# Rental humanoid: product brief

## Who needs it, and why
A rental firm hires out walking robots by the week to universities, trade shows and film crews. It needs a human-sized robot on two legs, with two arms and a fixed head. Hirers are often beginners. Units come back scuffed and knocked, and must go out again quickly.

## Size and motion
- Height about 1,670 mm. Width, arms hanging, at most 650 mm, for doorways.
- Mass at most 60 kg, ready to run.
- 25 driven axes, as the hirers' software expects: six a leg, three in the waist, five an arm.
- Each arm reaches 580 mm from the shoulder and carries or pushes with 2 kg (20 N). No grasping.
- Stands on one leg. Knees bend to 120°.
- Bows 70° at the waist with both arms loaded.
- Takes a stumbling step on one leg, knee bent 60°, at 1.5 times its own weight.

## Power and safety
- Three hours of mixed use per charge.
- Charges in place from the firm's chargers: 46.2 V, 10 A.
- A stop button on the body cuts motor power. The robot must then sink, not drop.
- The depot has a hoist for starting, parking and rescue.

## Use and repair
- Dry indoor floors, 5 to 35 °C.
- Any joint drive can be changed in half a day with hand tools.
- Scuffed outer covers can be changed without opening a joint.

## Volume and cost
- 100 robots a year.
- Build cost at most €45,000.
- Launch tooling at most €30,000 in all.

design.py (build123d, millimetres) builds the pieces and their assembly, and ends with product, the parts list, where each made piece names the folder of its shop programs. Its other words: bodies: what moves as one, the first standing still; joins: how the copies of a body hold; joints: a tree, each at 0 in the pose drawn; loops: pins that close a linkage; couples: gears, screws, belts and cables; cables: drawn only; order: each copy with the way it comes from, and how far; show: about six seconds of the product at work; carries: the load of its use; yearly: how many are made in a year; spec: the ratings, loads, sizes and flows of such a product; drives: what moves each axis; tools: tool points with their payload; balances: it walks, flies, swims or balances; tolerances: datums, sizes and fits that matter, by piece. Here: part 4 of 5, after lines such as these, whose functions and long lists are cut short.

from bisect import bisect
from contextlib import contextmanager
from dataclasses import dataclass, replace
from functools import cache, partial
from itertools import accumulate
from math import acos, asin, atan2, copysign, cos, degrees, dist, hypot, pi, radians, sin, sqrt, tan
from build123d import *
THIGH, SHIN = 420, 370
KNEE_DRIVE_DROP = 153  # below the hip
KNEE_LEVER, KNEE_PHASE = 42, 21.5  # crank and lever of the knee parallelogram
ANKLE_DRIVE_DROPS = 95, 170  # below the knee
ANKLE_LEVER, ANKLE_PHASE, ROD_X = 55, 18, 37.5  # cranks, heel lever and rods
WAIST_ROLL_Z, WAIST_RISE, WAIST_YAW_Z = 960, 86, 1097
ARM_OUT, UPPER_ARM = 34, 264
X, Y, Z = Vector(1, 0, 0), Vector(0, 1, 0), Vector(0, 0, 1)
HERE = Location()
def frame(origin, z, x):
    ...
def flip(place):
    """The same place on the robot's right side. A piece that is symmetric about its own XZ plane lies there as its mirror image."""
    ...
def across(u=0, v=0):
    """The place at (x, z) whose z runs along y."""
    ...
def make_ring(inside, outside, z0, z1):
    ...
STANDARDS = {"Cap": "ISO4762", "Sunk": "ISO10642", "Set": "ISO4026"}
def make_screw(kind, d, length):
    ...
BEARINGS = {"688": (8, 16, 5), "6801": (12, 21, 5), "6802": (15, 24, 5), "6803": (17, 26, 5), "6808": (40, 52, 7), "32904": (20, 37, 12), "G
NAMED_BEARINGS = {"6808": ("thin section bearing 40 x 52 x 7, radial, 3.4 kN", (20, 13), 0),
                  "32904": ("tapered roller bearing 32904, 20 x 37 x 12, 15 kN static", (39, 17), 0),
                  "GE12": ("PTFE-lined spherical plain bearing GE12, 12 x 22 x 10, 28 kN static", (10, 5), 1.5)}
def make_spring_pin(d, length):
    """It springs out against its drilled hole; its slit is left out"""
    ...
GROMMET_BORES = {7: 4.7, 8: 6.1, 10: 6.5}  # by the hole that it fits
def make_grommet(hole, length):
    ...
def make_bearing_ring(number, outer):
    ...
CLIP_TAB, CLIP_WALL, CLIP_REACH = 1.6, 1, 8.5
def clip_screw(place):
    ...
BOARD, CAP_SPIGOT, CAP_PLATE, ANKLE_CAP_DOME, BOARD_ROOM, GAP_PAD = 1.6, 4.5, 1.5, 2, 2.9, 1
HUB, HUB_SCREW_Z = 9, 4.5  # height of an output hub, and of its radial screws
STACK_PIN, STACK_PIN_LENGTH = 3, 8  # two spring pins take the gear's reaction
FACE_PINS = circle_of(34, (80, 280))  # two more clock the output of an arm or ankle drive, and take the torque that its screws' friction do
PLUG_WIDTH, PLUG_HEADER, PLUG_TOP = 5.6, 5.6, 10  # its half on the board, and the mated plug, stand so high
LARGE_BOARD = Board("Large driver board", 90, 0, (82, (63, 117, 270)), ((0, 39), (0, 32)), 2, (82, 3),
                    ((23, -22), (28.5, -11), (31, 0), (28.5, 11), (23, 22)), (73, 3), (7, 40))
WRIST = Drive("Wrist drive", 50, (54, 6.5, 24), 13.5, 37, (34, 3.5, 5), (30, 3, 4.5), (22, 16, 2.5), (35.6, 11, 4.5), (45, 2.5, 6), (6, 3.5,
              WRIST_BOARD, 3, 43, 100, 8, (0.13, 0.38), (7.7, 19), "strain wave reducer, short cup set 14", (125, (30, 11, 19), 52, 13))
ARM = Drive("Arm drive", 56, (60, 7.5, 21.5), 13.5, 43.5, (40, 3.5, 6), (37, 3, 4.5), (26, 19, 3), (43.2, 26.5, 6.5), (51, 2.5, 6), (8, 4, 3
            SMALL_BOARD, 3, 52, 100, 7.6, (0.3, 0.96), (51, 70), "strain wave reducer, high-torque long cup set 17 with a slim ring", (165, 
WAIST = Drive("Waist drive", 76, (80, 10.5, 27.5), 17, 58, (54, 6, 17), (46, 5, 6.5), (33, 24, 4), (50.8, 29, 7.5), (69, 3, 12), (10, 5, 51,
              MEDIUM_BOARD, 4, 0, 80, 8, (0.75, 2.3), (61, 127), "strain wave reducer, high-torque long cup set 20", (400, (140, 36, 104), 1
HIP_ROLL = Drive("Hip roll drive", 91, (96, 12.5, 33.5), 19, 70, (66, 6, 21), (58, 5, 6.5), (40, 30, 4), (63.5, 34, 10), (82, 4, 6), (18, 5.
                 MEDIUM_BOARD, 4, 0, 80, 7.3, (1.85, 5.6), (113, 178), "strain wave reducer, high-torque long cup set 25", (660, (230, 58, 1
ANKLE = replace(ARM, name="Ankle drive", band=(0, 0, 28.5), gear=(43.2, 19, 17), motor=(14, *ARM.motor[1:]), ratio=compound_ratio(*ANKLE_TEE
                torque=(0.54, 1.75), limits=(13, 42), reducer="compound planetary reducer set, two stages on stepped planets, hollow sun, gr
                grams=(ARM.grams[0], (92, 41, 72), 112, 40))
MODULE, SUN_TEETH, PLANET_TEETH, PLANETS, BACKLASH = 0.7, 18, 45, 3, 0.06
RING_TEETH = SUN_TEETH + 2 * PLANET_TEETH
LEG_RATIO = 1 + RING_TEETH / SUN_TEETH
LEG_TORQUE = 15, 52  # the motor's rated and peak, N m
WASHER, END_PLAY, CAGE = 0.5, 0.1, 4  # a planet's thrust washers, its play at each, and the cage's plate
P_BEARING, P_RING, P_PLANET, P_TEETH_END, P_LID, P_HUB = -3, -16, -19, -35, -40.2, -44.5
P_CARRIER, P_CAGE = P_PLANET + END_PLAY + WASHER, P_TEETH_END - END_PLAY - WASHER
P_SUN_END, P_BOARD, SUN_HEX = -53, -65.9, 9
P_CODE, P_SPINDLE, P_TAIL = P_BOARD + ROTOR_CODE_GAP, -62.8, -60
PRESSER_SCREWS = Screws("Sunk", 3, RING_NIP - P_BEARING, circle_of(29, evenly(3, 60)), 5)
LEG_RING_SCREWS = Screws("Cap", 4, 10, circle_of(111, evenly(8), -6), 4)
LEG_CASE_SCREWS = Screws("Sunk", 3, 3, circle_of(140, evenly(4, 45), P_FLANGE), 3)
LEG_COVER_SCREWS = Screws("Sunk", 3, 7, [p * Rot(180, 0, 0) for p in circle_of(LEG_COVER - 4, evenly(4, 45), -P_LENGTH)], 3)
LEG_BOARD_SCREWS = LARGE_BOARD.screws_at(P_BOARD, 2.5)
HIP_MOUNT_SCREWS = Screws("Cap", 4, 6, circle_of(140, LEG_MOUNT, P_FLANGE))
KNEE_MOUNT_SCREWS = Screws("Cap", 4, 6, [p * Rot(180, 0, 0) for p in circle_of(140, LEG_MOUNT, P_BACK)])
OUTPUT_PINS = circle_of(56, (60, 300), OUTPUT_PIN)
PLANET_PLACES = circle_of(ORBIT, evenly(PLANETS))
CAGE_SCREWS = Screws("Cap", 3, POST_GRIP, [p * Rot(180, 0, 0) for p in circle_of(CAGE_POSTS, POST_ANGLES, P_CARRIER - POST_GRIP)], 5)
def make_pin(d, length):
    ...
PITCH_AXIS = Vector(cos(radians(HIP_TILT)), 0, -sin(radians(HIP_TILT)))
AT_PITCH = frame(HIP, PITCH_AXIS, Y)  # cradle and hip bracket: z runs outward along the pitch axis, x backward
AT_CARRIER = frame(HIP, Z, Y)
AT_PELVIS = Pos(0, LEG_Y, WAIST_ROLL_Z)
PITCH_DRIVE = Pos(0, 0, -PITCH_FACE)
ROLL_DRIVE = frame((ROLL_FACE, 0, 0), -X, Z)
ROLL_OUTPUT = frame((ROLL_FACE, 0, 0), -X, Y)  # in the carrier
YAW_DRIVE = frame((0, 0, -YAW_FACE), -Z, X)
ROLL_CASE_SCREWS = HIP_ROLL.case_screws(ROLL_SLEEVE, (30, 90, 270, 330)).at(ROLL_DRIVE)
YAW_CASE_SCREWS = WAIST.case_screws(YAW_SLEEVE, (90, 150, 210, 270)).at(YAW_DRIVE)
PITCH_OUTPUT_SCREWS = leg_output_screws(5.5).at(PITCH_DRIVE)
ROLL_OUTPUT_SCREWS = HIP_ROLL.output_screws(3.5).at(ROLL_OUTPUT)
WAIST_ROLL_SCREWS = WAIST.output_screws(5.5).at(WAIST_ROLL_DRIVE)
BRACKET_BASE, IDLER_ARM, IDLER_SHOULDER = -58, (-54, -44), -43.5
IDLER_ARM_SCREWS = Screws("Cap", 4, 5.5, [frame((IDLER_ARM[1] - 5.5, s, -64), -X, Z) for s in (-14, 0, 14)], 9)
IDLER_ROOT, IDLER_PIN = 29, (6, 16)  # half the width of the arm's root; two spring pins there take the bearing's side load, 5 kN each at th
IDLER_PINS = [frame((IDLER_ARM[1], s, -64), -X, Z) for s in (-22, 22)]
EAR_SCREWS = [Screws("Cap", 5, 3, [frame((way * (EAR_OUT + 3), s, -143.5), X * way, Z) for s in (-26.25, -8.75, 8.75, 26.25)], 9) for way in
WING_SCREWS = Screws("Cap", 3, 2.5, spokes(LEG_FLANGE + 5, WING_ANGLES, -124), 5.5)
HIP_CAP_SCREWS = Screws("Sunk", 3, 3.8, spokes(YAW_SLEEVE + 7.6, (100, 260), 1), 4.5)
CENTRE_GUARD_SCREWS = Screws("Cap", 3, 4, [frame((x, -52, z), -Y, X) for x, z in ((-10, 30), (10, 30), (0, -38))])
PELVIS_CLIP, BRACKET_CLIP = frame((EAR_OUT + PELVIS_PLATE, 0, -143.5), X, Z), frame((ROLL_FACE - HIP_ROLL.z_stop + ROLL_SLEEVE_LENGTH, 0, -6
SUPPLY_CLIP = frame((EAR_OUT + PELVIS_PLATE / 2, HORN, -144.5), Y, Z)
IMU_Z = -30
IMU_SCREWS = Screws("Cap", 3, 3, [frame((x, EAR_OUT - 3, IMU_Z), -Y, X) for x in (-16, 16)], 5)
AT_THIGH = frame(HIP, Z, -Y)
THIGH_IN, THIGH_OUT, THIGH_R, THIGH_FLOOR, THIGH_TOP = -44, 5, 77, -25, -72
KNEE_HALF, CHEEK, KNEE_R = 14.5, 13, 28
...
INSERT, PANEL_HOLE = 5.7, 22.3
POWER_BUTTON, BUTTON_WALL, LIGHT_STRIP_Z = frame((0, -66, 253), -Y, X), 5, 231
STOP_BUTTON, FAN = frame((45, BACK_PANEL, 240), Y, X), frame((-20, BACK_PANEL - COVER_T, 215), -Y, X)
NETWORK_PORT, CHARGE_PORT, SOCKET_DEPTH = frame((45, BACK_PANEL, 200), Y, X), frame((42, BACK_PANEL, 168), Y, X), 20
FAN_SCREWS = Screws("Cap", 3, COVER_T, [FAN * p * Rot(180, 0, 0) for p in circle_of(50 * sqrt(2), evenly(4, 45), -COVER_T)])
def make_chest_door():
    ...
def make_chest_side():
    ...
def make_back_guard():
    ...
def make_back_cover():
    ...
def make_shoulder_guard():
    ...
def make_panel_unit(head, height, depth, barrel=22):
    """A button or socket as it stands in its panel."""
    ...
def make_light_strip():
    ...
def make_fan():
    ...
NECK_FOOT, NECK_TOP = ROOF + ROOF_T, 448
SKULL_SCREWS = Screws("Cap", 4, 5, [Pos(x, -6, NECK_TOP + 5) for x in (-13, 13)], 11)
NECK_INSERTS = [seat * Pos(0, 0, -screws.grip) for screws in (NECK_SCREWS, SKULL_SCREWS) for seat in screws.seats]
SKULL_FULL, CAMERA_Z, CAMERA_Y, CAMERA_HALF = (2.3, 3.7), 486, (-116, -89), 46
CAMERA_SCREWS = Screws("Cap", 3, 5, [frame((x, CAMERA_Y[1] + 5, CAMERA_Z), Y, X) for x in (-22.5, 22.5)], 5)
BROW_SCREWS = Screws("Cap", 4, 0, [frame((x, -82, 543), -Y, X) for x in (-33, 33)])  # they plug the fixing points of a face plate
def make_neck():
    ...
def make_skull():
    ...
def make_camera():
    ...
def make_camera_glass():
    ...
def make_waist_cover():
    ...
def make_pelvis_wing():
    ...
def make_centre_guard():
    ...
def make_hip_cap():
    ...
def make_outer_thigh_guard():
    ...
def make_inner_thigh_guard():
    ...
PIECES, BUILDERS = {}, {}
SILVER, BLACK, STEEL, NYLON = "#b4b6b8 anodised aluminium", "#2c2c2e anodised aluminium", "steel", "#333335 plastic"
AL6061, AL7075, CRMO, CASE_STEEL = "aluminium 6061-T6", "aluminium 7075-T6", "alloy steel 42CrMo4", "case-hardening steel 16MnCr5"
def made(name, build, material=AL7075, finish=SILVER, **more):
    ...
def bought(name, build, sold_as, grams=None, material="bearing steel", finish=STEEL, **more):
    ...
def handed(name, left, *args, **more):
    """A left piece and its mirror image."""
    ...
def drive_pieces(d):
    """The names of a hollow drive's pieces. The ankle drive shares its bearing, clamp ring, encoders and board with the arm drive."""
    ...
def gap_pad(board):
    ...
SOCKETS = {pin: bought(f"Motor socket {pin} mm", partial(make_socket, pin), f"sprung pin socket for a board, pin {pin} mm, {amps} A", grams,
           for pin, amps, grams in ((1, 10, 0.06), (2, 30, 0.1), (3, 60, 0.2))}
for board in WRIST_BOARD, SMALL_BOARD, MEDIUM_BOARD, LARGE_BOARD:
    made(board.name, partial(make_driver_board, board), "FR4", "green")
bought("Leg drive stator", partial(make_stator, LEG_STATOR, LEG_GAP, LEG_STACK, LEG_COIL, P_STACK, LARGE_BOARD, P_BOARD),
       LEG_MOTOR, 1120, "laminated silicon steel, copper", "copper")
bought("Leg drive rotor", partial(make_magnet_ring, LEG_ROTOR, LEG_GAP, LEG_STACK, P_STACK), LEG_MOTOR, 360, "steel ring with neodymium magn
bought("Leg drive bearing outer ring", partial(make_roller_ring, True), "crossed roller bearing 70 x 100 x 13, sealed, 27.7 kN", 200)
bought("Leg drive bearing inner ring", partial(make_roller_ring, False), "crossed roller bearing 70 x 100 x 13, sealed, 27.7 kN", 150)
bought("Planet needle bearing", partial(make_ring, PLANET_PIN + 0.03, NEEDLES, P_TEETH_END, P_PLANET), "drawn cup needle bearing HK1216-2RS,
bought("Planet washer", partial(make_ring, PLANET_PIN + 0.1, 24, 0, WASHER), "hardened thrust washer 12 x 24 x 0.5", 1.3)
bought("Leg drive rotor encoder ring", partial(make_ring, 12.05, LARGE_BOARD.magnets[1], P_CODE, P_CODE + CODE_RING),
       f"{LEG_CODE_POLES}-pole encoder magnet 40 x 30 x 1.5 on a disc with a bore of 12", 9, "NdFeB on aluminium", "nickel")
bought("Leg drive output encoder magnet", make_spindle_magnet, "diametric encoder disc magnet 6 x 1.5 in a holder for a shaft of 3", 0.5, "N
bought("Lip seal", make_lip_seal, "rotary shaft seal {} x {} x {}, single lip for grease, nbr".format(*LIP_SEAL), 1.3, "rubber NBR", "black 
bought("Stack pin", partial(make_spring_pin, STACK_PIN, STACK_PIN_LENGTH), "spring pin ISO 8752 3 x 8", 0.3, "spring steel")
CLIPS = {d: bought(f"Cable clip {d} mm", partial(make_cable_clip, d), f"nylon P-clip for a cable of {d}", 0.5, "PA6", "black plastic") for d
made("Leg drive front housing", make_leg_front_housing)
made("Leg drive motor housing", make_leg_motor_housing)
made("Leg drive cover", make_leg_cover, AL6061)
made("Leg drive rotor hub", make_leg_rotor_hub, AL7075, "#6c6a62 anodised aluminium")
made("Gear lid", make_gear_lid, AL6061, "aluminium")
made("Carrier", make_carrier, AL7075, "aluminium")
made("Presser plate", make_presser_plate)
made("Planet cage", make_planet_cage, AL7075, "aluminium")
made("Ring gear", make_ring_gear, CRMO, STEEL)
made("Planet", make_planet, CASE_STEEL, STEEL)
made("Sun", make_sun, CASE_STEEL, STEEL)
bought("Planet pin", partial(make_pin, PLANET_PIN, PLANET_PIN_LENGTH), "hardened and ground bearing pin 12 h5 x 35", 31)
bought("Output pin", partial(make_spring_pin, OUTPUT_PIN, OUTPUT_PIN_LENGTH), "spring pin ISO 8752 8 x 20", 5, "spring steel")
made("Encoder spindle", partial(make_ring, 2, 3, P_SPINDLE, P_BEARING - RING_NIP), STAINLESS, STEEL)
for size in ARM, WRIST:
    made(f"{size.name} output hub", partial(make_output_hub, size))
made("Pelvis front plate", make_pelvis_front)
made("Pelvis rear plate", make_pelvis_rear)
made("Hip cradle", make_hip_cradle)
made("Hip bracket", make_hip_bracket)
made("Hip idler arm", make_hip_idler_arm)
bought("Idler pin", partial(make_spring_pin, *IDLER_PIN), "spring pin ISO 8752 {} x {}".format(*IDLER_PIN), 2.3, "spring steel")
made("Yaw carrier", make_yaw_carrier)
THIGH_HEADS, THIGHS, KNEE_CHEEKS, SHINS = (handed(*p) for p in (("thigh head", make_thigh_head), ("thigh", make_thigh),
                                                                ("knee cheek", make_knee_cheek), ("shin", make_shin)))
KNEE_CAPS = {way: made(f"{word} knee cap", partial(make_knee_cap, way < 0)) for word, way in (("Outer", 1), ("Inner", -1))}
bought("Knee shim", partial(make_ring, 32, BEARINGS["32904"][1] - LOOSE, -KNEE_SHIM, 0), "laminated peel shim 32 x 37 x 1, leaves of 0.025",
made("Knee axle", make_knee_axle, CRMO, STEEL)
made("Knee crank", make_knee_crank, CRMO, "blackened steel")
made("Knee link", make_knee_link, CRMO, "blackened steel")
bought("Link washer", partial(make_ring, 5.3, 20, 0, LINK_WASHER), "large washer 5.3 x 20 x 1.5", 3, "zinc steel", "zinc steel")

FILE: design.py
bought("Lever pin", partial(make_pin, KNEE_PIN, 28), "hardened dowel pin ISO 8734 16 x 28", 44)
bought("Link bush", partial(make_bush, KNEE_PIN, LINK_W), "wrapped composite bush 16 x 18 x 12", 5, "steel, bronze, PTFE")
bought("Ankle bush", partial(make_bush, ANKLE_PIN, 9, 18), "collared PTFE-lined plain bearing, bore 10, outside 12, 9 long, collar 18",
       3, "steel, bronze, PTFE")
made("Ankle pin", partial(make_headed_pin, ANKLE_PIN, 18, 16), CRMO, STEEL)
made("Ankle cross", make_ankle_cross, CRMO, STEEL)
made("Ankle crank", make_ankle_crank)
ROD_END_NAME = "male rod end M6, bore 6, high misalignment 25 degrees, 6.8 kN"
bought("Rod end body", make_rod_end_body, ROD_END_NAME, 12, "zinc steel", "zinc steel",
       threads=[{"male": True, "d": 6, "pitch": 1, "from": [-ROD_END, 0, 0], "to": [-18, 0, 0]}])
bought("Rod end ball", make_rod_end_ball, ROD_END_NAME, 9, finish="chrome")
RODS = [made(f"{word} push rod", partial(make_push_rod, drop), AL7075, BLACK) for word, drop in zip(("Long", "Short"), ANKLE_DRIVE_DROPS)]
bought("Jam nut", make_jam_nut, "ISO4035 M6")
made("Foot bracket", make_foot_bracket)
made("Heel post", make_heel_post, AL7075, BLACK)
made("Foot plate", make_foot_plate, AL7075, "#48484a anodised aluminium")
made("Sole", make_sole, "rubber", "#444446 rubber")
made("Waist housing", make_waist_housing)
made("Waist yoke", make_waist_yoke)
made("Waist cheek", make_waist_cheek)
for name, build in (("Torso base", make_torso_base), ("Torso roof", make_torso_roof), ("Torso back", make_torso_back), ("Shoulder mount", make_shoulder_mount),
                    ("Shoulder housing", make_shoulder_housing), ("Upper arm", make_upper_arm), ("Elbow inner cheek", make_elbow_inner_cheek),
                    ("Elbow outer cheek", make_elbow_outer_cheek),
                    ("Forearm", make_forearm), ("End collar", make_end_collar), ("Ball stem", make_ball_stem)):
    made(name, build, AL6061)
TORSO_SIDES = handed("torso side", make_torso_side, AL6061)
SHOULDER_BRACKETS, ELBOW_HOUSINGS = handed("shoulder bracket", make_shoulder_bracket, AL6061), handed("elbow housing", make_elbow_housing, AL6061)
bought("Cheek pin", partial(make_spring_pin, CHEEK_PIN, 8), "spring pin ISO 8752 5 x 8", 0.8, "spring steel")
made("Ball", make_ball, "rubber", "#3a3a3c rubber")
bought("Battery", make_battery, "lithium-ion battery 11S 46.2 V 1170 Wh 25 A with protection board, thermistor, wake input, CAN port and keyed sockets",
       6000, "cells in an aluminium case", "#48484a paint",
       threads=DOOR_SCREWS.threads() + BATTERY_SCREWS.at(SIDE_IN_TORSO).both().threads())
CONTROL_UNIT = ("robot control unit 48 V 120 A: fuses, reverse-polarity MOSFET, precharge, contactor, brake clamp, charge input, "
                "19, 12 and 5 V converters, seven CAN FD channels, Ethernet switch, high-rate lithium reserve 11.1 V 0.3 Ah for the logic rail")
bought("Control unit", make_control_unit, CONTROL_UNIT,
       680, "aluminium, FR4", "black paint",
       threads=COMPUTER_SCREWS.threads())
bought("Computer", make_computer, "x86 mini computer 19 V 65 W with its own fan", 560, "aluminium, FR4", "black paint")
for name, build in (("Neck", make_neck), ("Skull", make_skull), ("Chest door", make_chest_door), ("Waist cover", make_waist_cover),
                    ("Centre guard", make_centre_guard), ("Hip cap", make_hip_cap)):
    made(name, build, "PA12", NYLON)
made("Cable clamp base", partial(make_cable_clamp, False), "PA12", NYLON)
made("Cable clamp cap", partial(make_cable_clamp, True), "PA12", NYLON)
made("Back cover", make_back_cover, "aluminium 5052-H32", "#333335 paint")
CHEST_SIDES, BACK_GUARDS, SHOULDER_GUARDS, WINGS, OUTER_GUARDS, INNER_GUARDS = (handed(*p, "PA12", NYLON) for p in (
    ("chest side", make_chest_side), ("back guard", make_back_guard), ("shoulder guard", make_shoulder_guard), ("pelvis wing", make_pelvis_wing),
    ("outer thigh guard", make_outer_thigh_guard), ("inner thigh guard", make_inner_thigh_guard)))
bought("Threaded insert", partial(make_ring, 4, INSERT, -8, 0), "knurled heat-set insert M4 x 8", 1, "brass", "brass",
       threads=[{"male": False, "d": 4, "pitch": 0.7, "from": [0, 0, 0], "to": [0, 0, -8]}])
CAMERA = "stereo depth camera 125 x 30 x 27, USB 5 V 2 W"
PANEL_THREAD = {"d": 22, "pitch": 1, "from": [0, 0, 0], "to": [0, 0, -12]}
bought("Camera case", make_camera, CAMERA, 90, "aluminium", SILVER, threads=CAMERA_SCREWS.threads())
bought("Camera glass", make_camera_glass, CAMERA, 8, "glass", "#3c3c40 plastic")
bought("Stop button", partial(make_panel_unit, 32, 20, 28), "emergency stop button 22 mm, latching, two break contacts, 48 V 3 A",
       45, "PA6", "#c0281e plastic", threads=[{"male": True, **PANEL_THREAD}])
for name, sold_as in (("Network socket", "RJ45 panel socket 22 mm with a moulded lead"),
                      ("Charging socket", "keyed two-pole panel socket 22 mm, 60 V 15 A, with a cap and a moulded lead")):
    bought(name, partial(make_panel_unit, 27, 4, SOCKET_DEPTH), sold_as, 20, "PA6", "black plastic", threads=[{"male": True, **PANEL_THREAD}])
bought("Panel nut", partial(make_ring, 22, 28, -4, 0), "panel nut M22 x 1", 3, "PA6", "black plastic",
       threads=[{"male": False, **PANEL_THREAD, "to": [0, 0, -4]}])
BUTTON_THREAD = {"d": 12, "pitch": 0.75, "from": [0, 0, 0], "to": [0, 0, -14]}
bought("Power button", partial(make_panel_unit, 17, 3, 14, 12), "momentary button 12 mm, 24 V 1 A", 6,
       "PA6", "#707478 plastic", threads=[{"male": True, **BUTTON_THREAD}])
bought("Button nut", partial(make_ring, 12, 16, -4, 0), "ring nut M12 x 0.75", 3, "brass", "nickel",
       threads=[{"male": False, **BUTTON_THREAD, "to": [0, 0, -4]}])
bought("Light strip", make_light_strip, "LED status bar 36 x 6, 5 V 0.3 W", 2, "acrylic", "white plastic")
bought("Fan", make_fan, "fan 60 x 60 x 15, 12 V 2 W", 35, "PBT", "black plastic", threads=FAN_SCREWS.at(FAN.inverse()).threads())
bought("Inertial unit", make_inertial_unit, "inertial measurement unit 5 V, 6 axes", 18, "aluminium", "#c0281e paint")

# ================================================================ where each copy lies, what it moves with, and the order of assembly
PLACES, BODIES, JOINS, JOINTS, LOOPS, COUPLES, DRIVES, CABLES, ORDER = {}, {"pelvis": []}, [], [], [], [], [], [], []
BENCH = [ORDER]


def rounded(v):
    return [round(c, 5) + 0.0 for c in v]


def way(place, direction=Z):
    return (place * Pos(direction)).position - place.position


def copy(name, place, body):
    PLACES.setdefault(name, []).append(place)
    BODIES.setdefault(body, []).append(label := f"{name}-{len(PLACES[name])}")
    return label


def step(labels, direction, travel):
    BENCH[-1].append({"put": labels, "from": rounded(direction), "travel": travel})


def put(name, place, body, direction=None, travel=100):
    """One copy, brought in from a direction; the first of a group just lies there."""
    label = copy(name, place, body)
    step([label], direction, travel) if direction else BENCH[-1].append({"put": [label]})
    return label


def screw(screws, place, body, sunk=0):
    bought(screws.name, partial(make_screw, screws.kind, screws.d, screws.length), f"{STANDARDS[screws.kind]} M{screws.d:g}x{screws.length}")
    sides = {}
    for seat in screws.seats:
        at = place(seat) if callable(place) else place * seat
        sides.setdefault(tuple(rounded(way(at))), []).append(copy(screws.name, at, body))
    for direction, labels in sides.items():
        step(labels, direction, screws.length + sunk + 1)


@contextmanager
def aside(name, direction, travel):
    """What is put in this block is built on the bench, and then brought in as one."""
    BENCH.append([])
    yield
    steps = BENCH.pop()
    BENCH[-1].append({"group": name, "steps": steps})
    step(["@" + name], direction, travel)


def join(how, *pairs):
    JOINS.extend([*pair, how] for pair in pairs)


def fit_bearing(number, place, housing, shaft, direction, travel=20):
    """Its outer ring goes with the housing's body and its inner ring with the shaft's."""
    sold_as, weights, _ = NAMED_BEARINGS.get(number, (f"BEARING {number}", (None, None), 0))
    rings = [copy(bought(f"Bearing {number} {word} ring", partial(make_bearing_ring, number, word == "outer"), sold_as, grams), place, body)
             for word, body, grams in zip(("outer", "inner"), (housing, shaft), weights)]
    step(rings, direction, travel)
    return rings


def hinge(name, on, moves, place, direction, limits=None):
    JOINTS.append({"name": name, "type": "hinge", "on": on, "moves": moves, "at": rounded(place.position),
                   "axis": rounded(direction), **({"range": list(limits)} if limits else {})})


def rate(joint, stator, rotor, torques, speed, **more):
    DRIVES.append({"joint": joint, "by": [stator, rotor], "rated": int(torques[0]), "peak": int(torques[1]), "speed": round(degrees(speed)), "brake": False, **more})


def geared(d, efficiency):
    """Rated and peak torque at a hollow drive's output: what its motor gives, or what its gear bears."""
    return [min(torque * d.ratio * efficiency, limit) for torque, limit in zip(d.torque, d.limits)]


def cable(d, *runs, side=None, finish="black rubber"):
    """A cable through runs (body, place, points in that place). On the right side it is the left one's mirror image."""
    stations = [(body, (place * Pos(*p)).position) for body, place, *points in runs for p in points]
    stations = [(body, side.way(p) if side else p) for body, p in stations]
    ahead = lambda k: (stations[min(k + 1, len(stations) - 1)][1] - stations[max(k - 1, 0)][1]).normalized()
    CABLES.append({"d": d, "finish": finish, "through": [[body, [round(c, 2) for c in p], [round(c, 3) for c in ahead(k)]]
                                                         for k, (body, p) in enumerate(stations)]})


def fit_board(board, at, screws, cap, body):
    """The board, with its sockets and its gap pad, goes into a cap; at lies on the face that looks at the motor."""
    front, top = way(at), at * Pos(0, 0, -BOARD)
    if board.pad:
        join("glue", (put(gap_pad(board), top, body, front, 10), cap))
    bare = put(board.name, at * Rot(180, 0, 0), body, front, 15)
    join("solder", *((put(SOCKETS[pin], top * Pos(*spot), body, front, 8), bare) for spot, pin in board.terminals))
    screw(screws, at * Pos(0, 0, -screws.seats[0].position.Z), body)

def build_hollow_drive(d, name, at, case, output, turn=HERE):
    """Puts a hollow drive together. Its output side may be clocked against its case."""
    p, rotor, front, out, on_board = drive_pieces(d), f"{name} rotor", way(at), at * turn, Pos(0, 0, d.z_board)
    if name.endswith(("shoulder pitch", "shoulder roll")):
        p["band"] = made("Shoulder drive gear housing", BUILDERS[p["band"]], AL6061, folder=PIECES[p["band"]]["folder"])
    width = BEARINGS[d.rotor_bearing][2]
    pins_at = lambda z: [put("Stack pin", at * seat * Pos(0, 0, STACK_PIN_LENGTH / 2), case, front, 10) for seat in d.stack_pins(z)]
    housing = put(p["housing"], at, case)
    bearings = [fit_bearing(d.rotor_bearing, at * Pos(0, 0, d.z_room), case, rotor, -front, 60)]
    shaft = put(p["shaft"], at, rotor, -front, 80)  # a sleeve through the empty front seat backs the inner ring
    bearings.append(fit_bearing(d.rotor_bearing, at * Pos(0, 0, d.z_seat - width), case, rotor, front, 20))  # pressed by both rings, with the shaft's end on the anvil
    magnets = put(p["magnets"], at, rotor, -front, 50)
    stator = put(p["stator"], at, case, -front, 60)
    rotor_code = put(p["rotor code"], at * on_board, rotor, -front, 20)
    generator = put(p["generator"], at, rotor, front, 20)
    pins = [] if d.long else pins_at(d.z_gear)
    spline = put(p["spline"], at, case, front, 30)
    join("press", *((pin, piece) for pin in pins for piece in (housing, spline)))
    pins = [] if d is WRIST else pins_at(d.z_spline)
    band = p["band"] and put(p["band"], at, case, front, 45)
    if d.long:
        screw(d.stack_screws, at, case, 20)
    with aside(f"{name} output", front, d.length + 5):
        BENCH[-1].append({"put": (rings := [copy(p["outer"], at, case), copy(p["inner"], out, output)])})
        cup = put(p["cup"], out, output, -front, 20)
        dowels = [put(p["dowel"], out * seat, output, -front, 45) for seat in d.boss_dowels]
        clamp = put(p["clamp"], out, output, -front, 40)
        tube = put(p["tube"], out, output, -front, 50)
        screw(d.boss_screws, out, output)
    join("press", *((pin, piece) for pin in pins for piece in (spline, band or rings[0])), *((dowel, piece) for dowel in dowels for piece in (cup, rings[1])))
    screw(d.ring_screws, at, case)
    output_code = put(p["output code"], out * on_board, output, -front, 15)
    with aside(f"{name} cap", -front, 20):
        cap = put(p["cap"], at, case)
        bush = put(p["bush"], at * Pos(0, 0, -d.length), case, -front, 8)
        fit_board(d.board, at * on_board, d.board_screws, cap, case)
    screw(d.cap_screws, at, case)
    join("press", (bush, cap), *((outer, housing) for outer, _ in bearings), *((inner, shaft) for _, inner in bearings))
    join("glue", (stator, housing), (magnets, shaft), (generator, shaft), (rotor_code, shaft), (tube, clamp), (output_code, tube))
    return stator, magnets, generator, cup


def hollow_joint(d, name, at, parent, child, limits, direction, turn=HERE, case_moves=False):
    """A joint that is a strain wave drive; its case is on the parent unless it moves with the child."""
    case, output = (child, parent) if case_moves else (parent, child)
    stator, magnets, generator, cup = build_hollow_drive(d, name, at, case, output, turn)
    hinge(name, parent, child, at, direction, limits)
    hinge(f"{name} rotor", case, f"{name} rotor", at, direction)
    COUPLES.append({"follows": f"{name} rotor", "drive": name, "ratio": d.ratio if case_moves else -d.ratio, "between": [generator, cup], "unit": True})
    rate(name, stator, magnets, geared(d, 0.75), d.speed)


def pin_face(at, body, link):
    """Pins a link to the output ring of the arm or ankle drive that was built last."""
    ring = f"{ARM.name} bearing inner ring"
    for seat in FACE_PINS:
        pin = put("Stack pin", at * seat * Pos(0, 0, STACK_PIN_LENGTH / 2), body, way(at), 15)
        join("press", (pin, link), (pin, f"{ring}-{len(PLACES[ring])}"))


def output_hub(d, at, body):
    hub = put(f"{d.name} output hub", at, body, way(at), 15)
    screw(d.hub_bolts, at, body)
    if d is ARM:
        pin_face(at, body, hub)


def build_leg_drive(s, name, joint, place, case, output, direction, turn=HERE):
    """Puts a planetary drive together; joint is the hinge of its output. On the right side its rear half is turned round, so that the plugs lie as on the left."""
    name, at, rear = s.name(name), s(place), s.turned(place * turn)
    rotor, front = f"{name} rotor", way(at)
    housing = put("Leg drive front housing", at, case)
    step(rings := [copy("Leg drive bearing outer ring", at, case), copy("Leg drive bearing inner ring", at, output)], -front, 40)
    carrier = put("Carrier", at, output, -front, 40)
    put("Presser plate", at, output, front, 10)
    screw(PRESSER_SCREWS, at, output)
    ring = put("Ring gear", at, case, -front, 30)
    screw(LEG_RING_SCREWS, at, case)
    nose = fit_bearing("688", at * Pos(0, 0, P_RING), output, rotor, -front, 30)
    pins, planets = [], []
    for k, place in enumerate(PLANET_PLACES):
        body = f"{name} planet {k + 1}"
        pins.append(put("Planet pin", at * place * Pos(0, 0, P_CAGE - CAGE), output, -front, 45))
        put("Planet washer", at * place * Pos(0, 0, P_CARRIER - WASHER), output, -front, 30)
        with aside(body, -front, 30):
            planets.append(put("Planet", at * place * Rot(0, 0, 180 / PLANET_TEETH), body))
            join("press", (put("Planet needle bearing", at * place, body, front, 20), planets[-1]))
        put("Planet washer", at * place * Pos(0, 0, P_CAGE), output, -front, 10)
        hinge(body, output, body, at * place, direction)
        COUPLES.append({"follows": body, "drive": joint, "ratio": -RING_TEETH / PLANET_TEETH, "between": [planets[-1], ring]})
    put("Planet cage", at, output, -front, 25)
    screw(CAGE_SCREWS, at, output, 2 * CAGE)
    lid = put("Gear lid", at, case, -front, 10)
    seal = put("Lip seal", at, case, -front, 5)
    with aside(f"{name} motor", -front, 45):
        back = put("Leg drive motor housing", rear, case)
        tail = fit_bearing("6801", at * Pos(0, 0, P_TAIL), case, rotor, front, 35)
        stator = put("Leg drive stator", rear, case, front, 40)
        with aside(rotor, front, 45):  # a sleeve through the housing's rear wall backs the inner ring
            hub = put("Leg drive rotor hub", at * Rot(0, 0, 180 / SUN_TEETH), rotor)
            sun = put("Sun", at * Rot(0, 0, 180 / SUN_TEETH), rotor, front, 20)
            magnets = put("Leg drive rotor", at, rotor, front, 20)
    screw(LEG_CASE_SCREWS, at, case)
    spindle = put("Encoder spindle", at, output, front, 70)
    codes = [put("Leg drive rotor encoder ring", at, rotor, -front, 5), put("Leg drive output encoder magnet", at, output, -front, 5)]
    with aside(f"{name} cover", -front, 20):
        fit_board(LARGE_BOARD, rear * Pos(0, 0, P_BOARD), LEG_BOARD_SCREWS, put("Leg drive cover", rear, case), case)
    screw(LEG_COVER_SCREWS, at, case)
    join("press", (rings[0], housing), (nose[0], carrier), (tail[0], back), (tail[1], hub), (sun, hub), (seal, lid), *((pin, carrier) for pin in pins))
    join("glue", (stator, back), (magnets, hub), (nose[1], sun), (rings[1], carrier), (lid, ring), (spindle, carrier), (codes[0], hub), (codes[1], spindle))
    hinge(rotor, case, rotor, at, direction)
    COUPLES.append({"follows": rotor, "drive": joint, "ratio": LEG_RATIO, "between": [sun, planets[0]]})
    rate(name, stator, magnets, [torque * LEG_RATIO * 0.94 for torque in LEG_TORQUE], 15)
    return carrier


def pin_output(at, body, *pieces):
    for seat in OUTPUT_PINS:
        pin = put("Output pin", at * seat, body, way(at), 28)
        join("press", *((pin, piece) for piece in pieces))


def grommet(at, hole, length, body, holder):
    name = bought(f"Grommet {hole} x {length}", partial(make_grommet, hole, length), f"ribbed rubber sleeve grommet for a hole of {hole}, {length} long",
                  round((hole ** 2 - GROMMET_BORES[hole] ** 2) * (length + 2) / 1000, 1), "rubber", "black rubber")
    join("press", (put(name, at, body, way(at), length + 2), holder))


class Side:
    """Places and directions are given for the left; this carries them over to the right."""

    def __init__(self, word):
        self.word, self.right = word, word == "right"

    def __call__(self, place):
        return flip(place) if self.right else place

    def turned(self, place):
        """For a piece that is symmetric about its own YZ plane."""
        return flip(place) * Rot(0, 0, 180) if self.right else place

    def way(self, v):
        return Vector(-v.X, v.Y, v.Z) if self.right else v

    def axis(self, v):
        return Vector(v.X, -v.Y, -v.Z) if self.right else v

    def name(self, what):
        return f"{self.word} {what}"

    def put(self, name, place, body, direction=None, travel=100):
        return put(name if isinstance(name, str) else name[self.right], self(place), body, direction and self.way(direction), travel)

    def screw(self, screws, place, body, sunk=0):
        screw(screws, lambda seat: self(place * seat), body, sunk)

    def aside(self, name, direction, travel):
        return aside(self.name(name), self.way(direction), travel)

    def joint(self, d, name, at, out, parent, child, limits, axis, case_moves=False):
        """at is the place of the drive's case, out that of its output."""
        hollow_joint(d, self.name(name), self(at), parent, child, limits, self.axis(axis), self(at).inverse() * self(out), case_moves)


SIDES = Side("left"), Side("right")


def build_foot(s, cross_body, foot):
    bracket = s.put("Foot bracket", AT_FOOT, foot)
    cross = s.put("Ankle cross", AT_FOOT, cross_body, Z, 25)
    ankle_pins(s, PIN_SEATS[::2], bracket, foot, cross, cross_body)
    plate = s.put("Foot plate", AT_FOOT, foot, -Z, 10)
    s.screw(PAD_SCREWS, AT_FOOT, foot)
    s.put("Heel post", AT_FOOT, foot, Z, 50)
    s.screw(HEEL_SCREWS, AT_FOOT, foot)
    join("glue", (s.put("Sole", AT_FOOT, foot, -Z, 25), plate))
    return cross


def ankle_pins(s, seats, fork, fork_body, cross, cross_body):
    for seat in seats:
        at = AT_FOOT * seat
        join("press", (s.put("Ankle bush", at, fork_body, way(at), 12), fork), (s.put("Ankle pin", at * Pos(0, 0, 1.05), cross_body, way(at), 22), cross))


def build_shin(s):
    body, cross_body, foot, link_body = (s.name(n) for n in ("shin", "ankle cross", "foot", "knee link"))
    shin = s.put(SHINS, AT_SHIN, body)
    with s.aside("link", Z, 30):
        at = AT_THIGH * Pos(LEVER[0], LINK_Y, LEVER[1] - THIGH)
        link = s.put("Knee link", at, link_body)
        for z in 0, THIGH - KNEE_DRIVE_DROP:
            join("press", (s.put("Link bush", at * frame((0, LINK_W / 2, z), Y, Z), link_body, X, 12), link))
    join("press", (s.put("Lever pin", AT_SHIN * frame((LEVER[0], -14, LEVER[1]), Y, Z), body, -X, 30), shin))
    with s.aside("foot", -Z, 40):
        cross = build_foot(s, cross_body, foot)
    ankle_pins(s, PIN_SEATS[1::2], shin, body, cross, cross_body)
    hinge(s.name("ankle pitch"), body, cross_body, s(AT_FOOT), X, (-57, 20))
    hinge(s.name("ankle roll"), cross_body, foot, s(AT_FOOT), s.axis(-Y), (-20, 20))
    for k, word in enumerate(("upper", "lower")):
        at, heel = AT_SHIN * ANKLE_DRIVES[k], AT_FOOT * HEEL_BALLS[k]
        crank, rod, out = s.name(f"{word} ankle crank"), s.name(f"{word} ankle rod"), frame(at.position, way(at), (0, *HEEL))
        with s.aside(f"{word} ankle drive", -way(at), 60):
            stator, magnets, sun, ring = build_hollow_drive(ANKLE, s.name(f"{word} ankle"), s(at), body, crank, s(at).inverse() * s(out))
        s.screw(ANKLE_CASE_SCREWS[k], AT_SHIN, body)
        lever = s.put("Ankle crank", out, crank, way(at), 15)
        s.screw(ANKLE_CRANK_SCREWS, out, crank)
        pin_face(s(out), crank, lever)
        grommet(s(out * Pos(0, 0, ANKLE_CRANK)), 10, ANKLE_CRANK, crank, lever)
        top = frame((out * Pos(ANKLE_LEVER, 0, ROD_X - ANKLE_FACE)).position, way(at), Z)
        ends = (top, crank, Z), (frame(heel.position, way(at), -Z), foot, -Z)
        with s.aside(f"{word} ankle rod", way(at), 30):
            s.put(RODS[k], Pos(heel.position + Z * ROD_START + Z * rod_length(ANKLE_DRIVE_DROPS[k])), rod)
            for end, holder, outward in ends:
                with s.aside(f"{word} ankle rod end on the {holder.split()[-1]}", outward, 14):
                    BENCH[-1].append({"put": [copy("Rod end body", s(end), rod), copy("Rod end ball", s(end), holder)]})
                    s.put("Jam nut", frame(end.position - outward * ROD_START, outward, X), rod, -outward, 16)
        for end, holder, _ in ends:
            s.screw(ROD_END_SCREW, end, holder)
        rotor = s.name(f"{word} ankle rotor")
        hinge(crank, body, crank, s(at), X)
        hinge(rotor, body, rotor, s(at), X)
        JOINTS.append({"name": rod, "type": "ball", "on": crank, "moves": rod, "at": rounded(s(top).position), "axis": [0, 0, 1]})
        LOOPS.append({"between": [rod, foot], "type": "ball", "at": rounded(s(heel).position), "axis": [0, 0, 1]})
        COUPLES.append({"follows": rotor, "drive": crank, "ratio": ANKLE.ratio, "between": [sun, ring], "unit": True})
        # Both motors work both axes, pitch through the whole lever and roll through the rods' offset; each axis names only one of them
        axis, other, share = (("ankle pitch", "ankle roll", 2), ("ankle roll", "ankle pitch", 2 * ROD_X / ANKLE_LEVER))[k]
        rate(s.name(axis), stator, magnets, [torque * share for torque in geared(ANKLE, 0.8)], ANKLE.speed, **{"with": s.name(other)})
    return shin


def build_thigh(s):
    body, crank, shin_body, link = (s.name(n) for n in ("thigh", "knee crank", "shin", "knee link"))
    with s.aside("thigh", -Z, 30):
        thigh = s.put(THIGHS, AT_THIGH, body)
        with s.aside("thigh head", Z, 60):
            head = s.put(THIGH_HEADS, AT_THIGH, body)
            grommet(s(AT_THIGH * frame((0, 12, THIGH_TOP), -Z, X)), 10, 4, body, head)
        s.screw(HEAD_SCREWS, AT_THIGH, body, 10)
    s.screw(YAW_OUTPUT_SCREWS, AT_THIGH, body, 40)
    at = AT_THIGH * KNEE_DRIVE
    with s.aside("knee drive", X, 70):
        carrier = build_leg_drive(s, "knee", crank, at, body, crank, X, KNEE_REAR)
    s.screw(KNEE_MOUNT_SCREWS, at, body)
    arm = s.put("Knee crank", at, crank, -X, 25)
    s.screw(CRANK_SCREWS, at, crank)
    pin_output(s(at), crank, carrier, arm)
    with s.aside("shin", -X, 80):
        shin = build_shin(s)
    pin = at * Pos(KNEE_LEVER, 0, CRANK_PIN_END)
    s.put("Link washer", pin, crank, -X, 10)
    s.screw(LINK_SCREW, at, crank)
    cheek = s.put(KNEE_CHEEKS, AT_THIGH, body, -X, 20)
    s.screw(CHEEK_SCREWS, AT_THIGH, body)
    axle = s.put("Knee axle", AT_SHIN * across(), shin_body, X, 60)
    join("press", (axle, shin))
    for side, seat in (1, thigh), (-1, cheek):
        outer, inner = fit_bearing("32904", s(AT_THIGH * knee_end(side) * Pos(0, 0, -CHEEK)), body, shin_body, s.way(X * side))
        join("press", (outer, seat), (inner, axle))
    for side in 1, -1:  # the caps come last, as each bearing is pressed with the axle's far end on the anvil
        end = AT_THIGH * knee_end(side)
        s.put("Knee shim", end, body, X * side, 5)
        s.put(KNEE_CAPS[side], end, body, X * side, 60)
        s.screw(KNEE_CAP_SCREWS, end, body)
    s.screw(TIE_SCREW, AT_THIGH * knee_end(1), body)
    guard(s, INNER_GUARDS, AT_THIGH, [INNER_GUARD_SCREWS], body, -X)
    guard(s, OUTER_GUARDS, AT_THIGH, (OUTER_GUARD_SCREWS, KNEE_GUARD_SCREWS), body, X, 60)
    hinge(s.name("knee"), body, shin_body, s(AT_SHIN), X, (0, 137))
    hinge(crank, body, crank, s(at), X)
    hinge(link, crank, link, s(pin), X)
    LOOPS.append({"between": [link, shin_body], "at": rounded(s(AT_THIGH * Pos(LEVER[0], LINK_Y, LEVER[1] - THIGH)).position), "axis": [1, 0, 0]})


def build_leg(s):
    bracket, carrier, thigh = (s.name(n) for n in ("hip bracket", "yaw carrier", "thigh"))
    at = AT_PITCH * PITCH_DRIVE
    hinge(s.name("hip pitch"), "pelvis", bracket, s(at), s.axis(PITCH_AXIS), (-124, 124))
    with s.aside("hip pitch drive", PITCH_AXIS, 80):
        flange = build_leg_drive(s, "hip pitch", s.name("hip pitch"), at, "pelvis", bracket, s.axis(PITCH_AXIS))
    s.screw(HIP_MOUNT_SCREWS, at, "pelvis")
    guard(s, WINGS, AT_PITCH, [WING_SCREWS], "pelvis", PITCH_AXIS, 80)
    base = s.put("Hip bracket", AT_PITCH, bracket, PITCH_AXIS, 40)
    s.screw(PITCH_OUTPUT_SCREWS, AT_PITCH, bracket)
    pin_output(s(at), bracket, flange, base)
    with s.aside("leg", -Y, 200):
        s.joint(HIP_ROLL, "hip roll", AT_PITCH * ROLL_DRIVE, AT_CARRIER * ROLL_OUTPUT, bracket, carrier, (-42, 92), -Y)
        journal = s.put("Yaw carrier", AT_CARRIER, carrier, -Y, 15)
        s.screw(ROLL_OUTPUT_SCREWS, AT_CARRIER, carrier)
        grommet(s(AT_CARRIER * Pos(46.5, 0, 38)), 8, 31, carrier, journal)
        with s.aside("hip yaw drive", -Z, 80):
            s.joint(WAIST, "hip yaw", AT_CARRIER * YAW_DRIVE, AT_THIGH * YAW_OUTPUT, carrier, thigh, (-45, 45), Z)
        s.screw(YAW_CASE_SCREWS, AT_CARRIER, carrier)
        guard(s, "Hip cap", AT_CARRIER, [HIP_CAP_SCREWS], carrier, Z, 60)
        build_thigh(s)
    s.screw(ROLL_CASE_SCREWS, AT_PITCH, bracket)
    with s.aside("hip idler", -Y, 40):
        arm = s.put("Hip idler arm", AT_PITCH, bracket)
        outer, inner = fit_bearing("GE12", s(AT_PITCH * frame((IDLER_SHOULDER, 0, 0), -X, Z)), bracket, carrier, Y)
    join("press", (outer, arm))
    join("glue", (inner, journal))
    s.screw(IDLER_ARM_SCREWS, AT_PITCH, bracket)
    for seat in IDLER_PINS:
        pin = s.put("Idler pin", AT_PITCH * seat * Pos(0, 0, IDLER_PIN[1] / 2), bracket, -Y, 20)
        join("press", (pin, arm), (pin, base))
    for place, body, d in (PELVIS_CLIP, "pelvis", 6), (BRACKET_CLIP, bracket, 6), (SUPPLY_CLIP, "pelvis", 7):
        s.put(CLIPS[d], AT_PITCH * place, body, Y, 15)
        s.screw(clip_screw(place), AT_PITCH, body)

def build_arm(s):
    housing, bracket, upper, elbow, forearm = (s.name(n) for n in ("shoulder housing", "shoulder bracket", "upper arm", "elbow housing", "forearm"))
    at = AT_SHOULDER * SHOULDER_DRIVE
    with s.aside("shoulder pitch drive", SHOULDER_AXIS, 60):
        s.joint(ARM, "shoulder pitch", at, at, "torso", housing, (-207, 117), SHOULDER_AXIS)
        output_hub(ARM, s(at), housing)
    s.screw(SHOULDER_CASE_SCREWS, AT_SHOULDER, "torso")
    neck = s.put("Shoulder housing", AT_SHOULDER, housing, SHOULDER_AXIS, 20)
    grommet(s(AT_SHOULDER * Pos(0, 0, -37)), 10, 4, housing, neck)
    s.screw(HOUSING_HUB_SCREWS, AT_SHOULDER, housing)
    with s.aside("shoulder", Y, 80):
        plate = s.put(SHOULDER_BRACKETS, AT_BRACKET, bracket)
        grommet(s(AT_BRACKET * frame((0, ARM_OUT - 6, HUB - SHOULDER_YAW_FACE), -Z, X)), 7, 15, bracket, plate)
        with s.aside("shoulder roll drive", -Y, 70):
            s.joint(ARM, "shoulder roll", AT_BRACKET * ROLL_IN_BRACKET, AT_SHOULDER * ROLL_IN_HOUSING, housing, bracket, (-36, 160), -Y, True)
            pin_face(s(AT_SHOULDER * ROLL_IN_HOUSING), housing, neck)
        s.screw(BRACKET_CASE_SCREWS, AT_BRACKET, bracket)
    s.screw(SHOULDER_ROLL_SCREWS, AT_SHOULDER, housing)
    wrist = AT_ELBOW * WRIST_DRIVE
    with s.aside("upper arm", -Z, 20):
        tube = s.put("Upper arm", AT_UPPER_ARM, upper)
        grommet(s(AT_UPPER_ARM * frame((-26, 0, -205), -X, Z)), 8, 4, upper, tube)
        pins = [[s.put("Cheek pin", AT_ELBOW * pin, upper, way(AT_ELBOW * pin), 10) for pin in pair] for pair in CHEEK_PINS]
        with s.aside("shoulder yaw drive", Z, 50):
            s.joint(ARM, "shoulder yaw", AT_UPPER_ARM * YAW_IN_ARM, AT_UPPER_ARM * YAW_IN_ARM, bracket, upper, (-148, 148), Z, True)
            output_hub(ARM, s(AT_UPPER_ARM * YAW_IN_ARM), bracket)
        s.screw(ARM_CASE_SCREWS, AT_UPPER_ARM, upper)
        inner_cheek = put("Elbow inner cheek", s.turned(AT_ELBOW), upper, s.way(-X), 15)
        s.screw(CHEEK_ARM_SCREWS[0], AT_ELBOW, upper)
        with s.aside("elbow", X, 80):
            journal = s.put(ELBOW_HOUSINGS, AT_ELBOW, elbow)
            grommet(s(AT_ELBOW * ELBOW_CABLE), 8, 4, elbow, journal)
            with s.aside("elbow drive", -X, 70):
                s.joint(ARM, "elbow", AT_ELBOW * ELBOW_DRIVE, AT_ELBOW * ELBOW_DRIVE, upper, elbow, (-143, 12), X, True)
                pin_face(s(AT_ELBOW * ELBOW_DRIVE), upper, inner_cheek)
            s.screw(ELBOW_CASE_SCREWS, AT_ELBOW, elbow)
            with s.aside("wrist drive", -Z, 45):
                s.joint(WRIST, "forearm yaw", wrist * Rot(0, 0, WRIST_TURN + 180 * s.right), wrist, elbow, forearm, (-153, 153), Z)
                output_hub(WRIST, s(wrist), forearm)
            s.screw(WRIST_CASE_SCREWS, AT_ELBOW, elbow)
        s.screw(ELBOW_SCREWS, AT_ELBOW, upper)
        with s.aside("elbow idler", X, 25):
            cheek = put("Elbow outer cheek", s.turned(AT_ELBOW), upper)
            outer, inner = fit_bearing("6808", s(AT_ELBOW * frame((0, ELBOW_WALL + 0.5, 0), Y, Z)), upper, elbow, s.way(-X))
        join("press", (outer, cheek), *((pin, piece) for pair, plate in zip(pins, (inner_cheek, cheek)) for pin in pair for piece in (plate, tube)))
        join("glue", (inner, journal))
        s.screw(CHEEK_ARM_SCREWS[1], AT_ELBOW, upper)
    s.screw(BRACKET_HUB_SCREWS, AT_BRACKET, bracket)
    with s.aside("forearm", -Z, 15):
        s.put("Forearm", wrist, forearm)
        s.put("End collar", wrist, forearm, -Z, 25)
        stem = s.put("Ball stem", wrist, forearm, -Z, 25)
        s.screw(COLLAR_SCREWS, wrist, forearm)
        join("glue", (s.put("Ball", wrist * Pos(0, 0, BALL_Z), forearm, -Z, 45), stem))
    s.screw(FOREARM_SCREWS, wrist, forearm)
    return {"on": f"Ball-{1 + s.right}", "at": rounded(s(wrist * Pos(0, 0, BALL_Z)).position), "payload_kg": 2}


def build_pelvis():
    put("Pelvis front plate", AT_PELVIS, "pelvis")
    with aside("waist", Y, 20):
        housing = put("Waist housing", AT_WAIST, "waist housing")
        with aside("waist roll drive", -Y, 80):
            hollow_joint(WAIST, "waist roll", AT_WAIST * ROLL_IN_WAIST, "pelvis", "waist housing", (-16, 16), Y, Rot(0, 0, -90), True)
        screw(WAIST_CASE_SCREWS[0], AT_WAIST, "waist housing")
        with aside("waist pitch drive", X, 80):
            hollow_joint(WAIST, "waist pitch", AT_WAIST * PITCH_IN_WAIST, "waist housing", "waist yoke", (-38, 78), X)
        screw(WAIST_CASE_SCREWS[1], AT_WAIST, "waist housing")
        grommet(AT_WAIST * frame((WAIST_CABLE_X, WAIST_SLEEVE / 2, WAIST_RISE), Y, X), 7, 3.5, "waist housing", housing)
        put(CLIPS[7], AT_WAIST * WAIST_CLIP, "waist housing", Y, 15)
        screw(clip_screw(WAIST_CLIP), AT_WAIST, "waist housing")
    screw(WAIST_ROLL_SCREWS, AT_PELVIS, "pelvis")
    for s in SIDES:
        s.put("Hip cradle", AT_PITCH, "pelvis", PITCH_AXIS, 40)
        s.screw(EAR_SCREWS[0], AT_PITCH, "pelvis")
    with aside("pelvis rear", Y, 40):
        put("Pelvis rear plate", AT_PELVIS, "pelvis")
        put("Inertial unit", AT_PELVIS, "pelvis", -Y, 15)
        screw(IMU_SCREWS, AT_PELVIS, "pelvis")
    for s in SIDES:
        s.screw(EAR_SCREWS[1], AT_PITCH, "pelvis")
    return housing


def build_torso(journal):
    with aside("waist yaw", X, 120):
        put("Torso base", AT_TORSO, "torso")
        with aside("waist yaw drive", -Z, 60):
            hollow_joint(WAIST, "waist yaw", AT_TORSO * YAW_IN_TORSO, "waist yoke", "torso", (-47, 47), Z, case_moves=True)
        screw(TORSO_CASE_SCREWS, AT_TORSO, "torso")
        put("Waist yoke", AT_YOKE, "waist yoke", -Z, 15)
        screw(WAIST_YAW_SCREWS, AT_YOKE, "waist yoke")
    screw(WAIST_PITCH_SCREWS, AT_YOKE, "waist yoke")
    with aside("waist idler", -X, 30):
        cheek = put("Waist cheek", AT_YOKE, "waist yoke")
        outer, inner = fit_bearing("6808", AT_YOKE * frame((-YOKE_IN, 0, 0), -X, Y), "waist yoke", "waist housing", X)
    join("press", (outer, cheek))
    join("glue", (inner, journal))
    screw(YOKE_CHEEK_SCREWS, AT_YOKE, "waist yoke")
    for s in SIDES:
        with s.aside("torso side", X, 30):
            s.put(TORSO_SIDES, AT_SIDE, "torso")
            mount = put("Shoulder mount", s.turned(AT_SHOULDER), "torso", s.way(X), 20)
            s.screw(MOUNT_SCREWS, AT_SIDE, "torso")
            grommet(s(AT_SHOULDER * frame((0, -37, MOUNT_CABLE), -Y, X)), 7, 3, "torso", mount)
        s.screw(BASE_SCREWS, AT_SIDE, "torso")
    with aside("roof", Z, 30):
        neck = put("Neck", AT_TORSO, "torso")
        join("press", *((put("Threaded insert", AT_TORSO * seat, "torso", way(seat), 10), neck) for seat in NECK_INSERTS))
        put("Torso roof", AT_TORSO, "torso", -Z, 10)
        screw(NECK_SCREWS, AT_TORSO, "torso")
    put("Battery", AT_TORSO, "torso", -Y, 150)
    for s in SIDES:
        s.screw(ROOF_SCREWS, AT_SIDE, "torso")
        s.screw(BATTERY_SCREWS, AT_SIDE, "torso")
    for name, screws, direction in ("Torso back", BACK_SCREWS, Y), ("Control unit", CONTROL_SCREWS, Y), ("Computer", COMPUTER_SCREWS, Y):
        put(name, AT_TORSO, "torso", direction, 40)
        screw(screws, AT_TORSO, "torso")
    for name in "Cable clamp base", "Cable clamp cap":
        put(name, AT_TORSO, "torso", Y, 20)
    screw(CLAMP_SCREWS, AT_TORSO, "torso")


def guard(s, pieces, place, screws, body, direction, travel=40):
    s.put(pieces, place, body, direction, travel)
    for each in screws:
        s.screw(each, place, body, 20)


def panel_unit(name, place):
    put(name, place, "torso", way(place), 40)
    put("Panel nut", place * Pos(0, 0, -COVER_T), "torso", -way(place), 35)


def build_covers():
    for s in SIDES:
        guard(s, "Waist cover", AT_YOKE, [WAIST_COVER_SCREWS], "waist yoke", X, 15)
        s.put(CHEST_SIDES, AT_TORSO, "torso", -Y, 90)
        s.screw(CHEST_SIDE_SCREWS, AT_SIDE, "torso", 40)
        with s.aside("back guard", Y, 170):
            back = s.put(BACK_GUARDS, AT_TORSO, "torso")
            join("press", *((s.put("Threaded insert", AT_TORSO * seat, "torso", Y, 10), back) for seat in COVER_INSERTS))
        s.screw(BACK_SIDE_SCREWS, AT_SIDE, "torso", 40)
    with aside("back", Y, 120):
        put("Back cover", AT_TORSO, "torso")
        put("Fan", AT_TORSO * FAN, "torso", -Y, 30)
        screw(FAN_SCREWS, AT_TORSO, "torso")
        panel_unit("Stop button", AT_TORSO * STOP_BUTTON)
        panel_unit("Network socket", AT_TORSO * NETWORK_PORT)
        panel_unit("Charging socket", AT_TORSO * CHARGE_PORT)
    for s in SIDES:
        s.screw(COVER_SCREWS, AT_TORSO, "torso")
        guard(s, SHOULDER_GUARDS, AT_TORSO, [SHOULDER_GUARD_SCREWS], "torso", Z, 70)
    with aside("door", -Y, 40):
        door = put("Chest door", AT_TORSO, "torso")
        put("Power button", AT_TORSO * POWER_BUTTON, "torso", -Y, 30)
        put("Button nut", AT_TORSO * POWER_BUTTON * Pos(0, 0, -BUTTON_WALL), "torso", Y, 15)
        join("glue", (put("Light strip", AT_TORSO, "torso", -Y, 15), door))
    screw(DOOR_SCREWS, AT_TORSO, "torso")
    with aside("head", Z, 60):
        skull = put("Skull", AT_TORSO, "torso")
        join("press", *((put("Threaded insert", AT_TORSO * seat, "torso", -Y, 25), skull) for seat in BROW_SCREWS.seats))
        screw(BROW_SCREWS, AT_TORSO, "torso", 10)
        step([copy("Camera case", AT_TORSO, "torso"), copy("Camera glass", AT_TORSO, "torso")], -Y, 30)
        screw(CAMERA_SCREWS, AT_TORSO, "torso")
    screw(SKULL_SCREWS, AT_TORSO, "torso")
    put("Centre guard", AT_PELVIS, "pelvis", -Y, 30)
    screw(CENTRE_GUARD_SCREWS, AT_PELVIS, "pelvis")


# ================================================================ cables
FIRST, SECOND = 0, 1  # a drive's two plugs, which are alike


def plug(d, which):
    """Straight down into one of a hollow drive's plugs."""
    return [(*d.board.plugs[which], d.z_board - BOARD - height) for height in (PLUG_TOP, PLUG_HEADER)]


def leg_plug(which):
    return [(*LARGE_BOARD.plugs[which], P_BOARD - BOARD - height) for height in (PLUG_TOP, PLUG_HEADER)]


def through(d, which, bight=0, beside=0):
    """In at the output's face, along the cable tube, and from its bush in a bight of that radius over into a plug."""
    _, y, top = plug(d, which)[0]
    middle, r = (y + beside) / 2, copysign(bight or abs(y - beside) / 2, y)
    widest = top - 1.4 * bight
    turn = [(0, middle - r * cos(radians(angle)), widest - abs(r) * sin(radians(angle))) for angle in ((0, 60, 120, 180) if bight else (60, 120))]
    return (0, beside, -4), (0, beside, 8 - d.length), (0, beside, top), *turn, *plug(d, which)


def clipped(d, way=1, beside=0):
    """Through a cable clip."""
    return [(beside - CLIP_REACH, way * y, d / 2 + CLIP_WALL) for y in (8, 4, -4, -8)]


def down_the_back(x):
    """From the control unit through the clamp and out of the back housing, into a loop that gives the waist its range."""
    return "torso", AT_TORSO, (x, CLAMP_Y, 116), (x, CLAMP_Y, 106), (x, CLAMP_Y, 96), (x, 84, 84), (x, 75, 63), (x, 71, 40), (x, 82, 18)


def waist_loop(x):
    """It is 228 long from the back housing to the clip, and needs 182 in the deepest bow, with the waist turned."""
    return "waist housing", AT_WAIST, (x, 114, 143), (x, 138, 118), (x, 130, 90), (x - 2, 100, 81), (x - 4, 68, 89), (x - 7, 52, 84)


def wire_trunk():
    top, left, right = (lambda x: ((x, 83, 251), (x, 88, 242))), (lambda z: ((74, 100, z), (62, 88, z),
                                                                             (49, 88, z))), (lambda z: ((-74, 100, z), (-62, 88, z), (-49, 88, z)))
    torso = lambda *points: ("torso", AT_TORSO, *points)
    for d, x, colour in (5, 7, "red"), (5, -7, "black"), (3, 0, "black"):  # the battery's two poles and its CAN port
        cable(d, torso((x, 58, 252), (x, 70, 253), *top(x)), finish=f"{colour} rubber")
    cable(2.5, torso((0, -52, 253), (0, 0, 251), (0, 45, 252)))  # from the button to its wake input
    cable(4, torso((49, 88, 185), (57, 92, 185), (60, 104, 185)))
    cable(3.5, torso((-20, 122, 250), (-20, 112, 261), (-20, 90, 258), (-20, 72, 254), (-20, 60, 262), (-4, 34, 263),
                     (0, 7, 264), (0, 0, NECK_FOOT), (0, 0, 360), (0, 0, NECK_TOP + 5),
                     (0, -22, 478), (0, -70, CAMERA_Z - 3), (0, CAMERA_Y[1], CAMERA_Z - 3)))
    for x, colour in (0.6, "red"), (-0.6, "black"):
        cable(1.1, torso((x, -72, LIGHT_STRIP_Z), (x, -68, LIGHT_STRIP_Z + 3), (x, -67.8, 241), (x, -63, 244.2), (3 + x, -52, 244.2), (18 + x, 0, 246),
                         (27 + x, 72, 251), *top(27 + x)), finish=f"{colour} rubber")
        cable(1.1, torso((-50, 170, 200 + x), (-66, 155, 200 + x), (-74, 130, 200 + x), *right(200 + x)), finish=f"{colour} rubber")
    cable(3.5, torso((45, 154, 240), (58, 148, 236), (74, 130, 222), *left(212)))
    socket = BACK_PANEL - SOCKET_DEPTH
    cable(4, torso((45, socket, 200), (49, 152, 200), (61, 147, 200), (74, 130, 200), *left(200)))
    cable(5, torso((42, socket, 168), (47, 151, 169), (61, 146, 171), (75, 128, 175), *left(175)))
    cable(4.5, torso((0, CLAMP_Y, 116), (0, CLAMP_Y, 106), (0, CLAMP_Y, 96), (0, 83, 85), (0, 70, 80), (0, 48, 82), (0, 28, 89), (0, 18, 89)),
          ("torso", AT_TORSO * YAW_IN_TORSO, *plug(WAIST, SECOND)))
    housing, roll, clip = (("waist housing", AT_WAIST * at) for at in (HERE, ROLL_IN_WAIST, WAIST_CLIP))
    cable(4.5, down_the_back(8), waist_loop(8), (*clip, *clipped(7, -1, 1.2)), (*housing, (2, 47, 36), (12, 45, 14), (14, 38, 3)), (*roll, *plug(WAIST, SECOND)))
    cable(4.5, (*roll, *plug(WAIST, FIRST)[::-1]),
          (*housing, (-15, 38, 3), (-22, 51, 26), (-34, 61, 62), (-37, 57, 81), *((WAIST_CABLE_X, y, WAIST_RISE) for y in (45, 36, 22)), (-41, 12, 88), (-46, 5, 94), (-43, 1, 99)),
          ("waist housing", AT_WAIST * PITCH_IN_WAIST, *plug(WAIST, SECOND)))
    cable(2.5, down_the_back(-8), waist_loop(-3), (*clip, *clipped(7, -1, -2.2)), (*housing, (-7, 52, 40), (-6, 66, 20)),
          ("pelvis", AT_PELVIS, (-3, 82, 0), (0, 66, -4), (0, 56, -10), (0, 55, IMU_Z + 10)))


def wire_leg(s):
    bracket, carrier, thigh, shin = (s.name(n) for n in ("hip bracket", "yaw carrier", "thigh", "shin"))
    wire, pitch, knee = partial(cable, side=s), ("pelvis", AT_PITCH * PITCH_DRIVE), (thigh, AT_THIGH * KNEE_DRIVE * KNEE_REAR)
    roll, yaw = (bracket, AT_PITCH * ROLL_DRIVE), (carrier, AT_CARRIER * YAW_DRIVE)
    # the loop from the back housing to the clip is 327 long, and needs 257 in the deepest bow, with the waist rolled and turned
    wire(7, down_the_back(20), ("pelvis", AT_WAIST, (24, 122, 140), (32, 168, 112), (42, 180, 64), (51, 152, 26), (54, 100, 19)),
         ("pelvis", AT_PITCH * SUPPLY_CLIP, *clipped(7)), ("pelvis", AT_PITCH, (34, 46, -155), (12, 43, -157), (3, 40, -154)), (*pitch, *leg_plug(FIRST)))
    # the loop between the two clips is 310 long, and needs 265 at either end of the hip's pitch
    wire(6, (*pitch, *leg_plug(SECOND)[::-1]), ("pelvis", AT_PITCH, (4, 32.5, -152), (14, 34, -153), (34, 34, -154), (54, 33, -158), (68, 29, -159), (73, 19, -155)),
         ("pelvis", AT_PITCH * PELVIS_CLIP, *clipped(6, -1)),
         ("pelvis", AT_PITCH, (79, -19, -150), (95, -28, -146), (130, -26, -138), (168, 5, -122)), (bracket, AT_PITCH, (184, 45, -98), (160, 64, -68), (122, 37, -56)),
         (bracket, AT_PITCH * BRACKET_CLIP, *clipped(6)), (bracket, AT_PITCH, (118, -24, -55), (144, -42, -48), (172, -42, -28), (177, -24, -6), (164, -15, 0)),
         (*roll, *plug(HIP_ROLL, SECOND)))
    wire(6, (*roll, *through(HIP_ROLL, FIRST, 12)[::-1]), (carrier, AT_CARRIER, (48, 0, 2.5), (46.5, 0, 8), (46.5, 0, 30), (46.5, 0, 38), (45, -0.5, 44), (36, -4, 51), (18, -11, 50), (4, -14, 45)),
         (*yaw, *plug(WAIST, FIRST)))
    wire(6, (*yaw, *through(WAIST, SECOND)[::-1]),
         (thigh, AT_THIGH, (0, 7, -51), (0, 11.5, -57), (0, 12, -64), (0, 12, -72), (0, 15, -76.3), (0, 22, -76.5), (0, 32, -76), (4, 50, -82), (10, 62, -98), (14, 62, -112)),
         (*knee, *leg_plug(FIRST)))
    upper, lower = ((shin, AT_SHIN * at) for at in ANKLE_DRIVES)
    wire(4, (*knee, *leg_plug(SECOND)[::-1]), (thigh, AT_THIGH, (10, 59, -129), (4, 58, -160), (0, 57, -200), (0, 44, -235), (0, 14, -262), (0, 2, -300),
                                               (5, -2, -370), (0, 0, -402), (0, 5, -THIGH)),
         (shin, AT_SHIN, (0, 49, -28), (0, 52, -70), (0, 45, -90), (0, 34, -95)), (*upper, *through(ANKLE, FIRST, 8)))
    wire(4, (*upper, *plug(ANKLE, SECOND)[::-1]), (shin, AT_SHIN, (0, -63, -112), (0, -64, -134), (0, -55, -160), (0, -44, -169), (0, -34, -170)), (*lower, *through(ANKLE, FIRST, 8)))
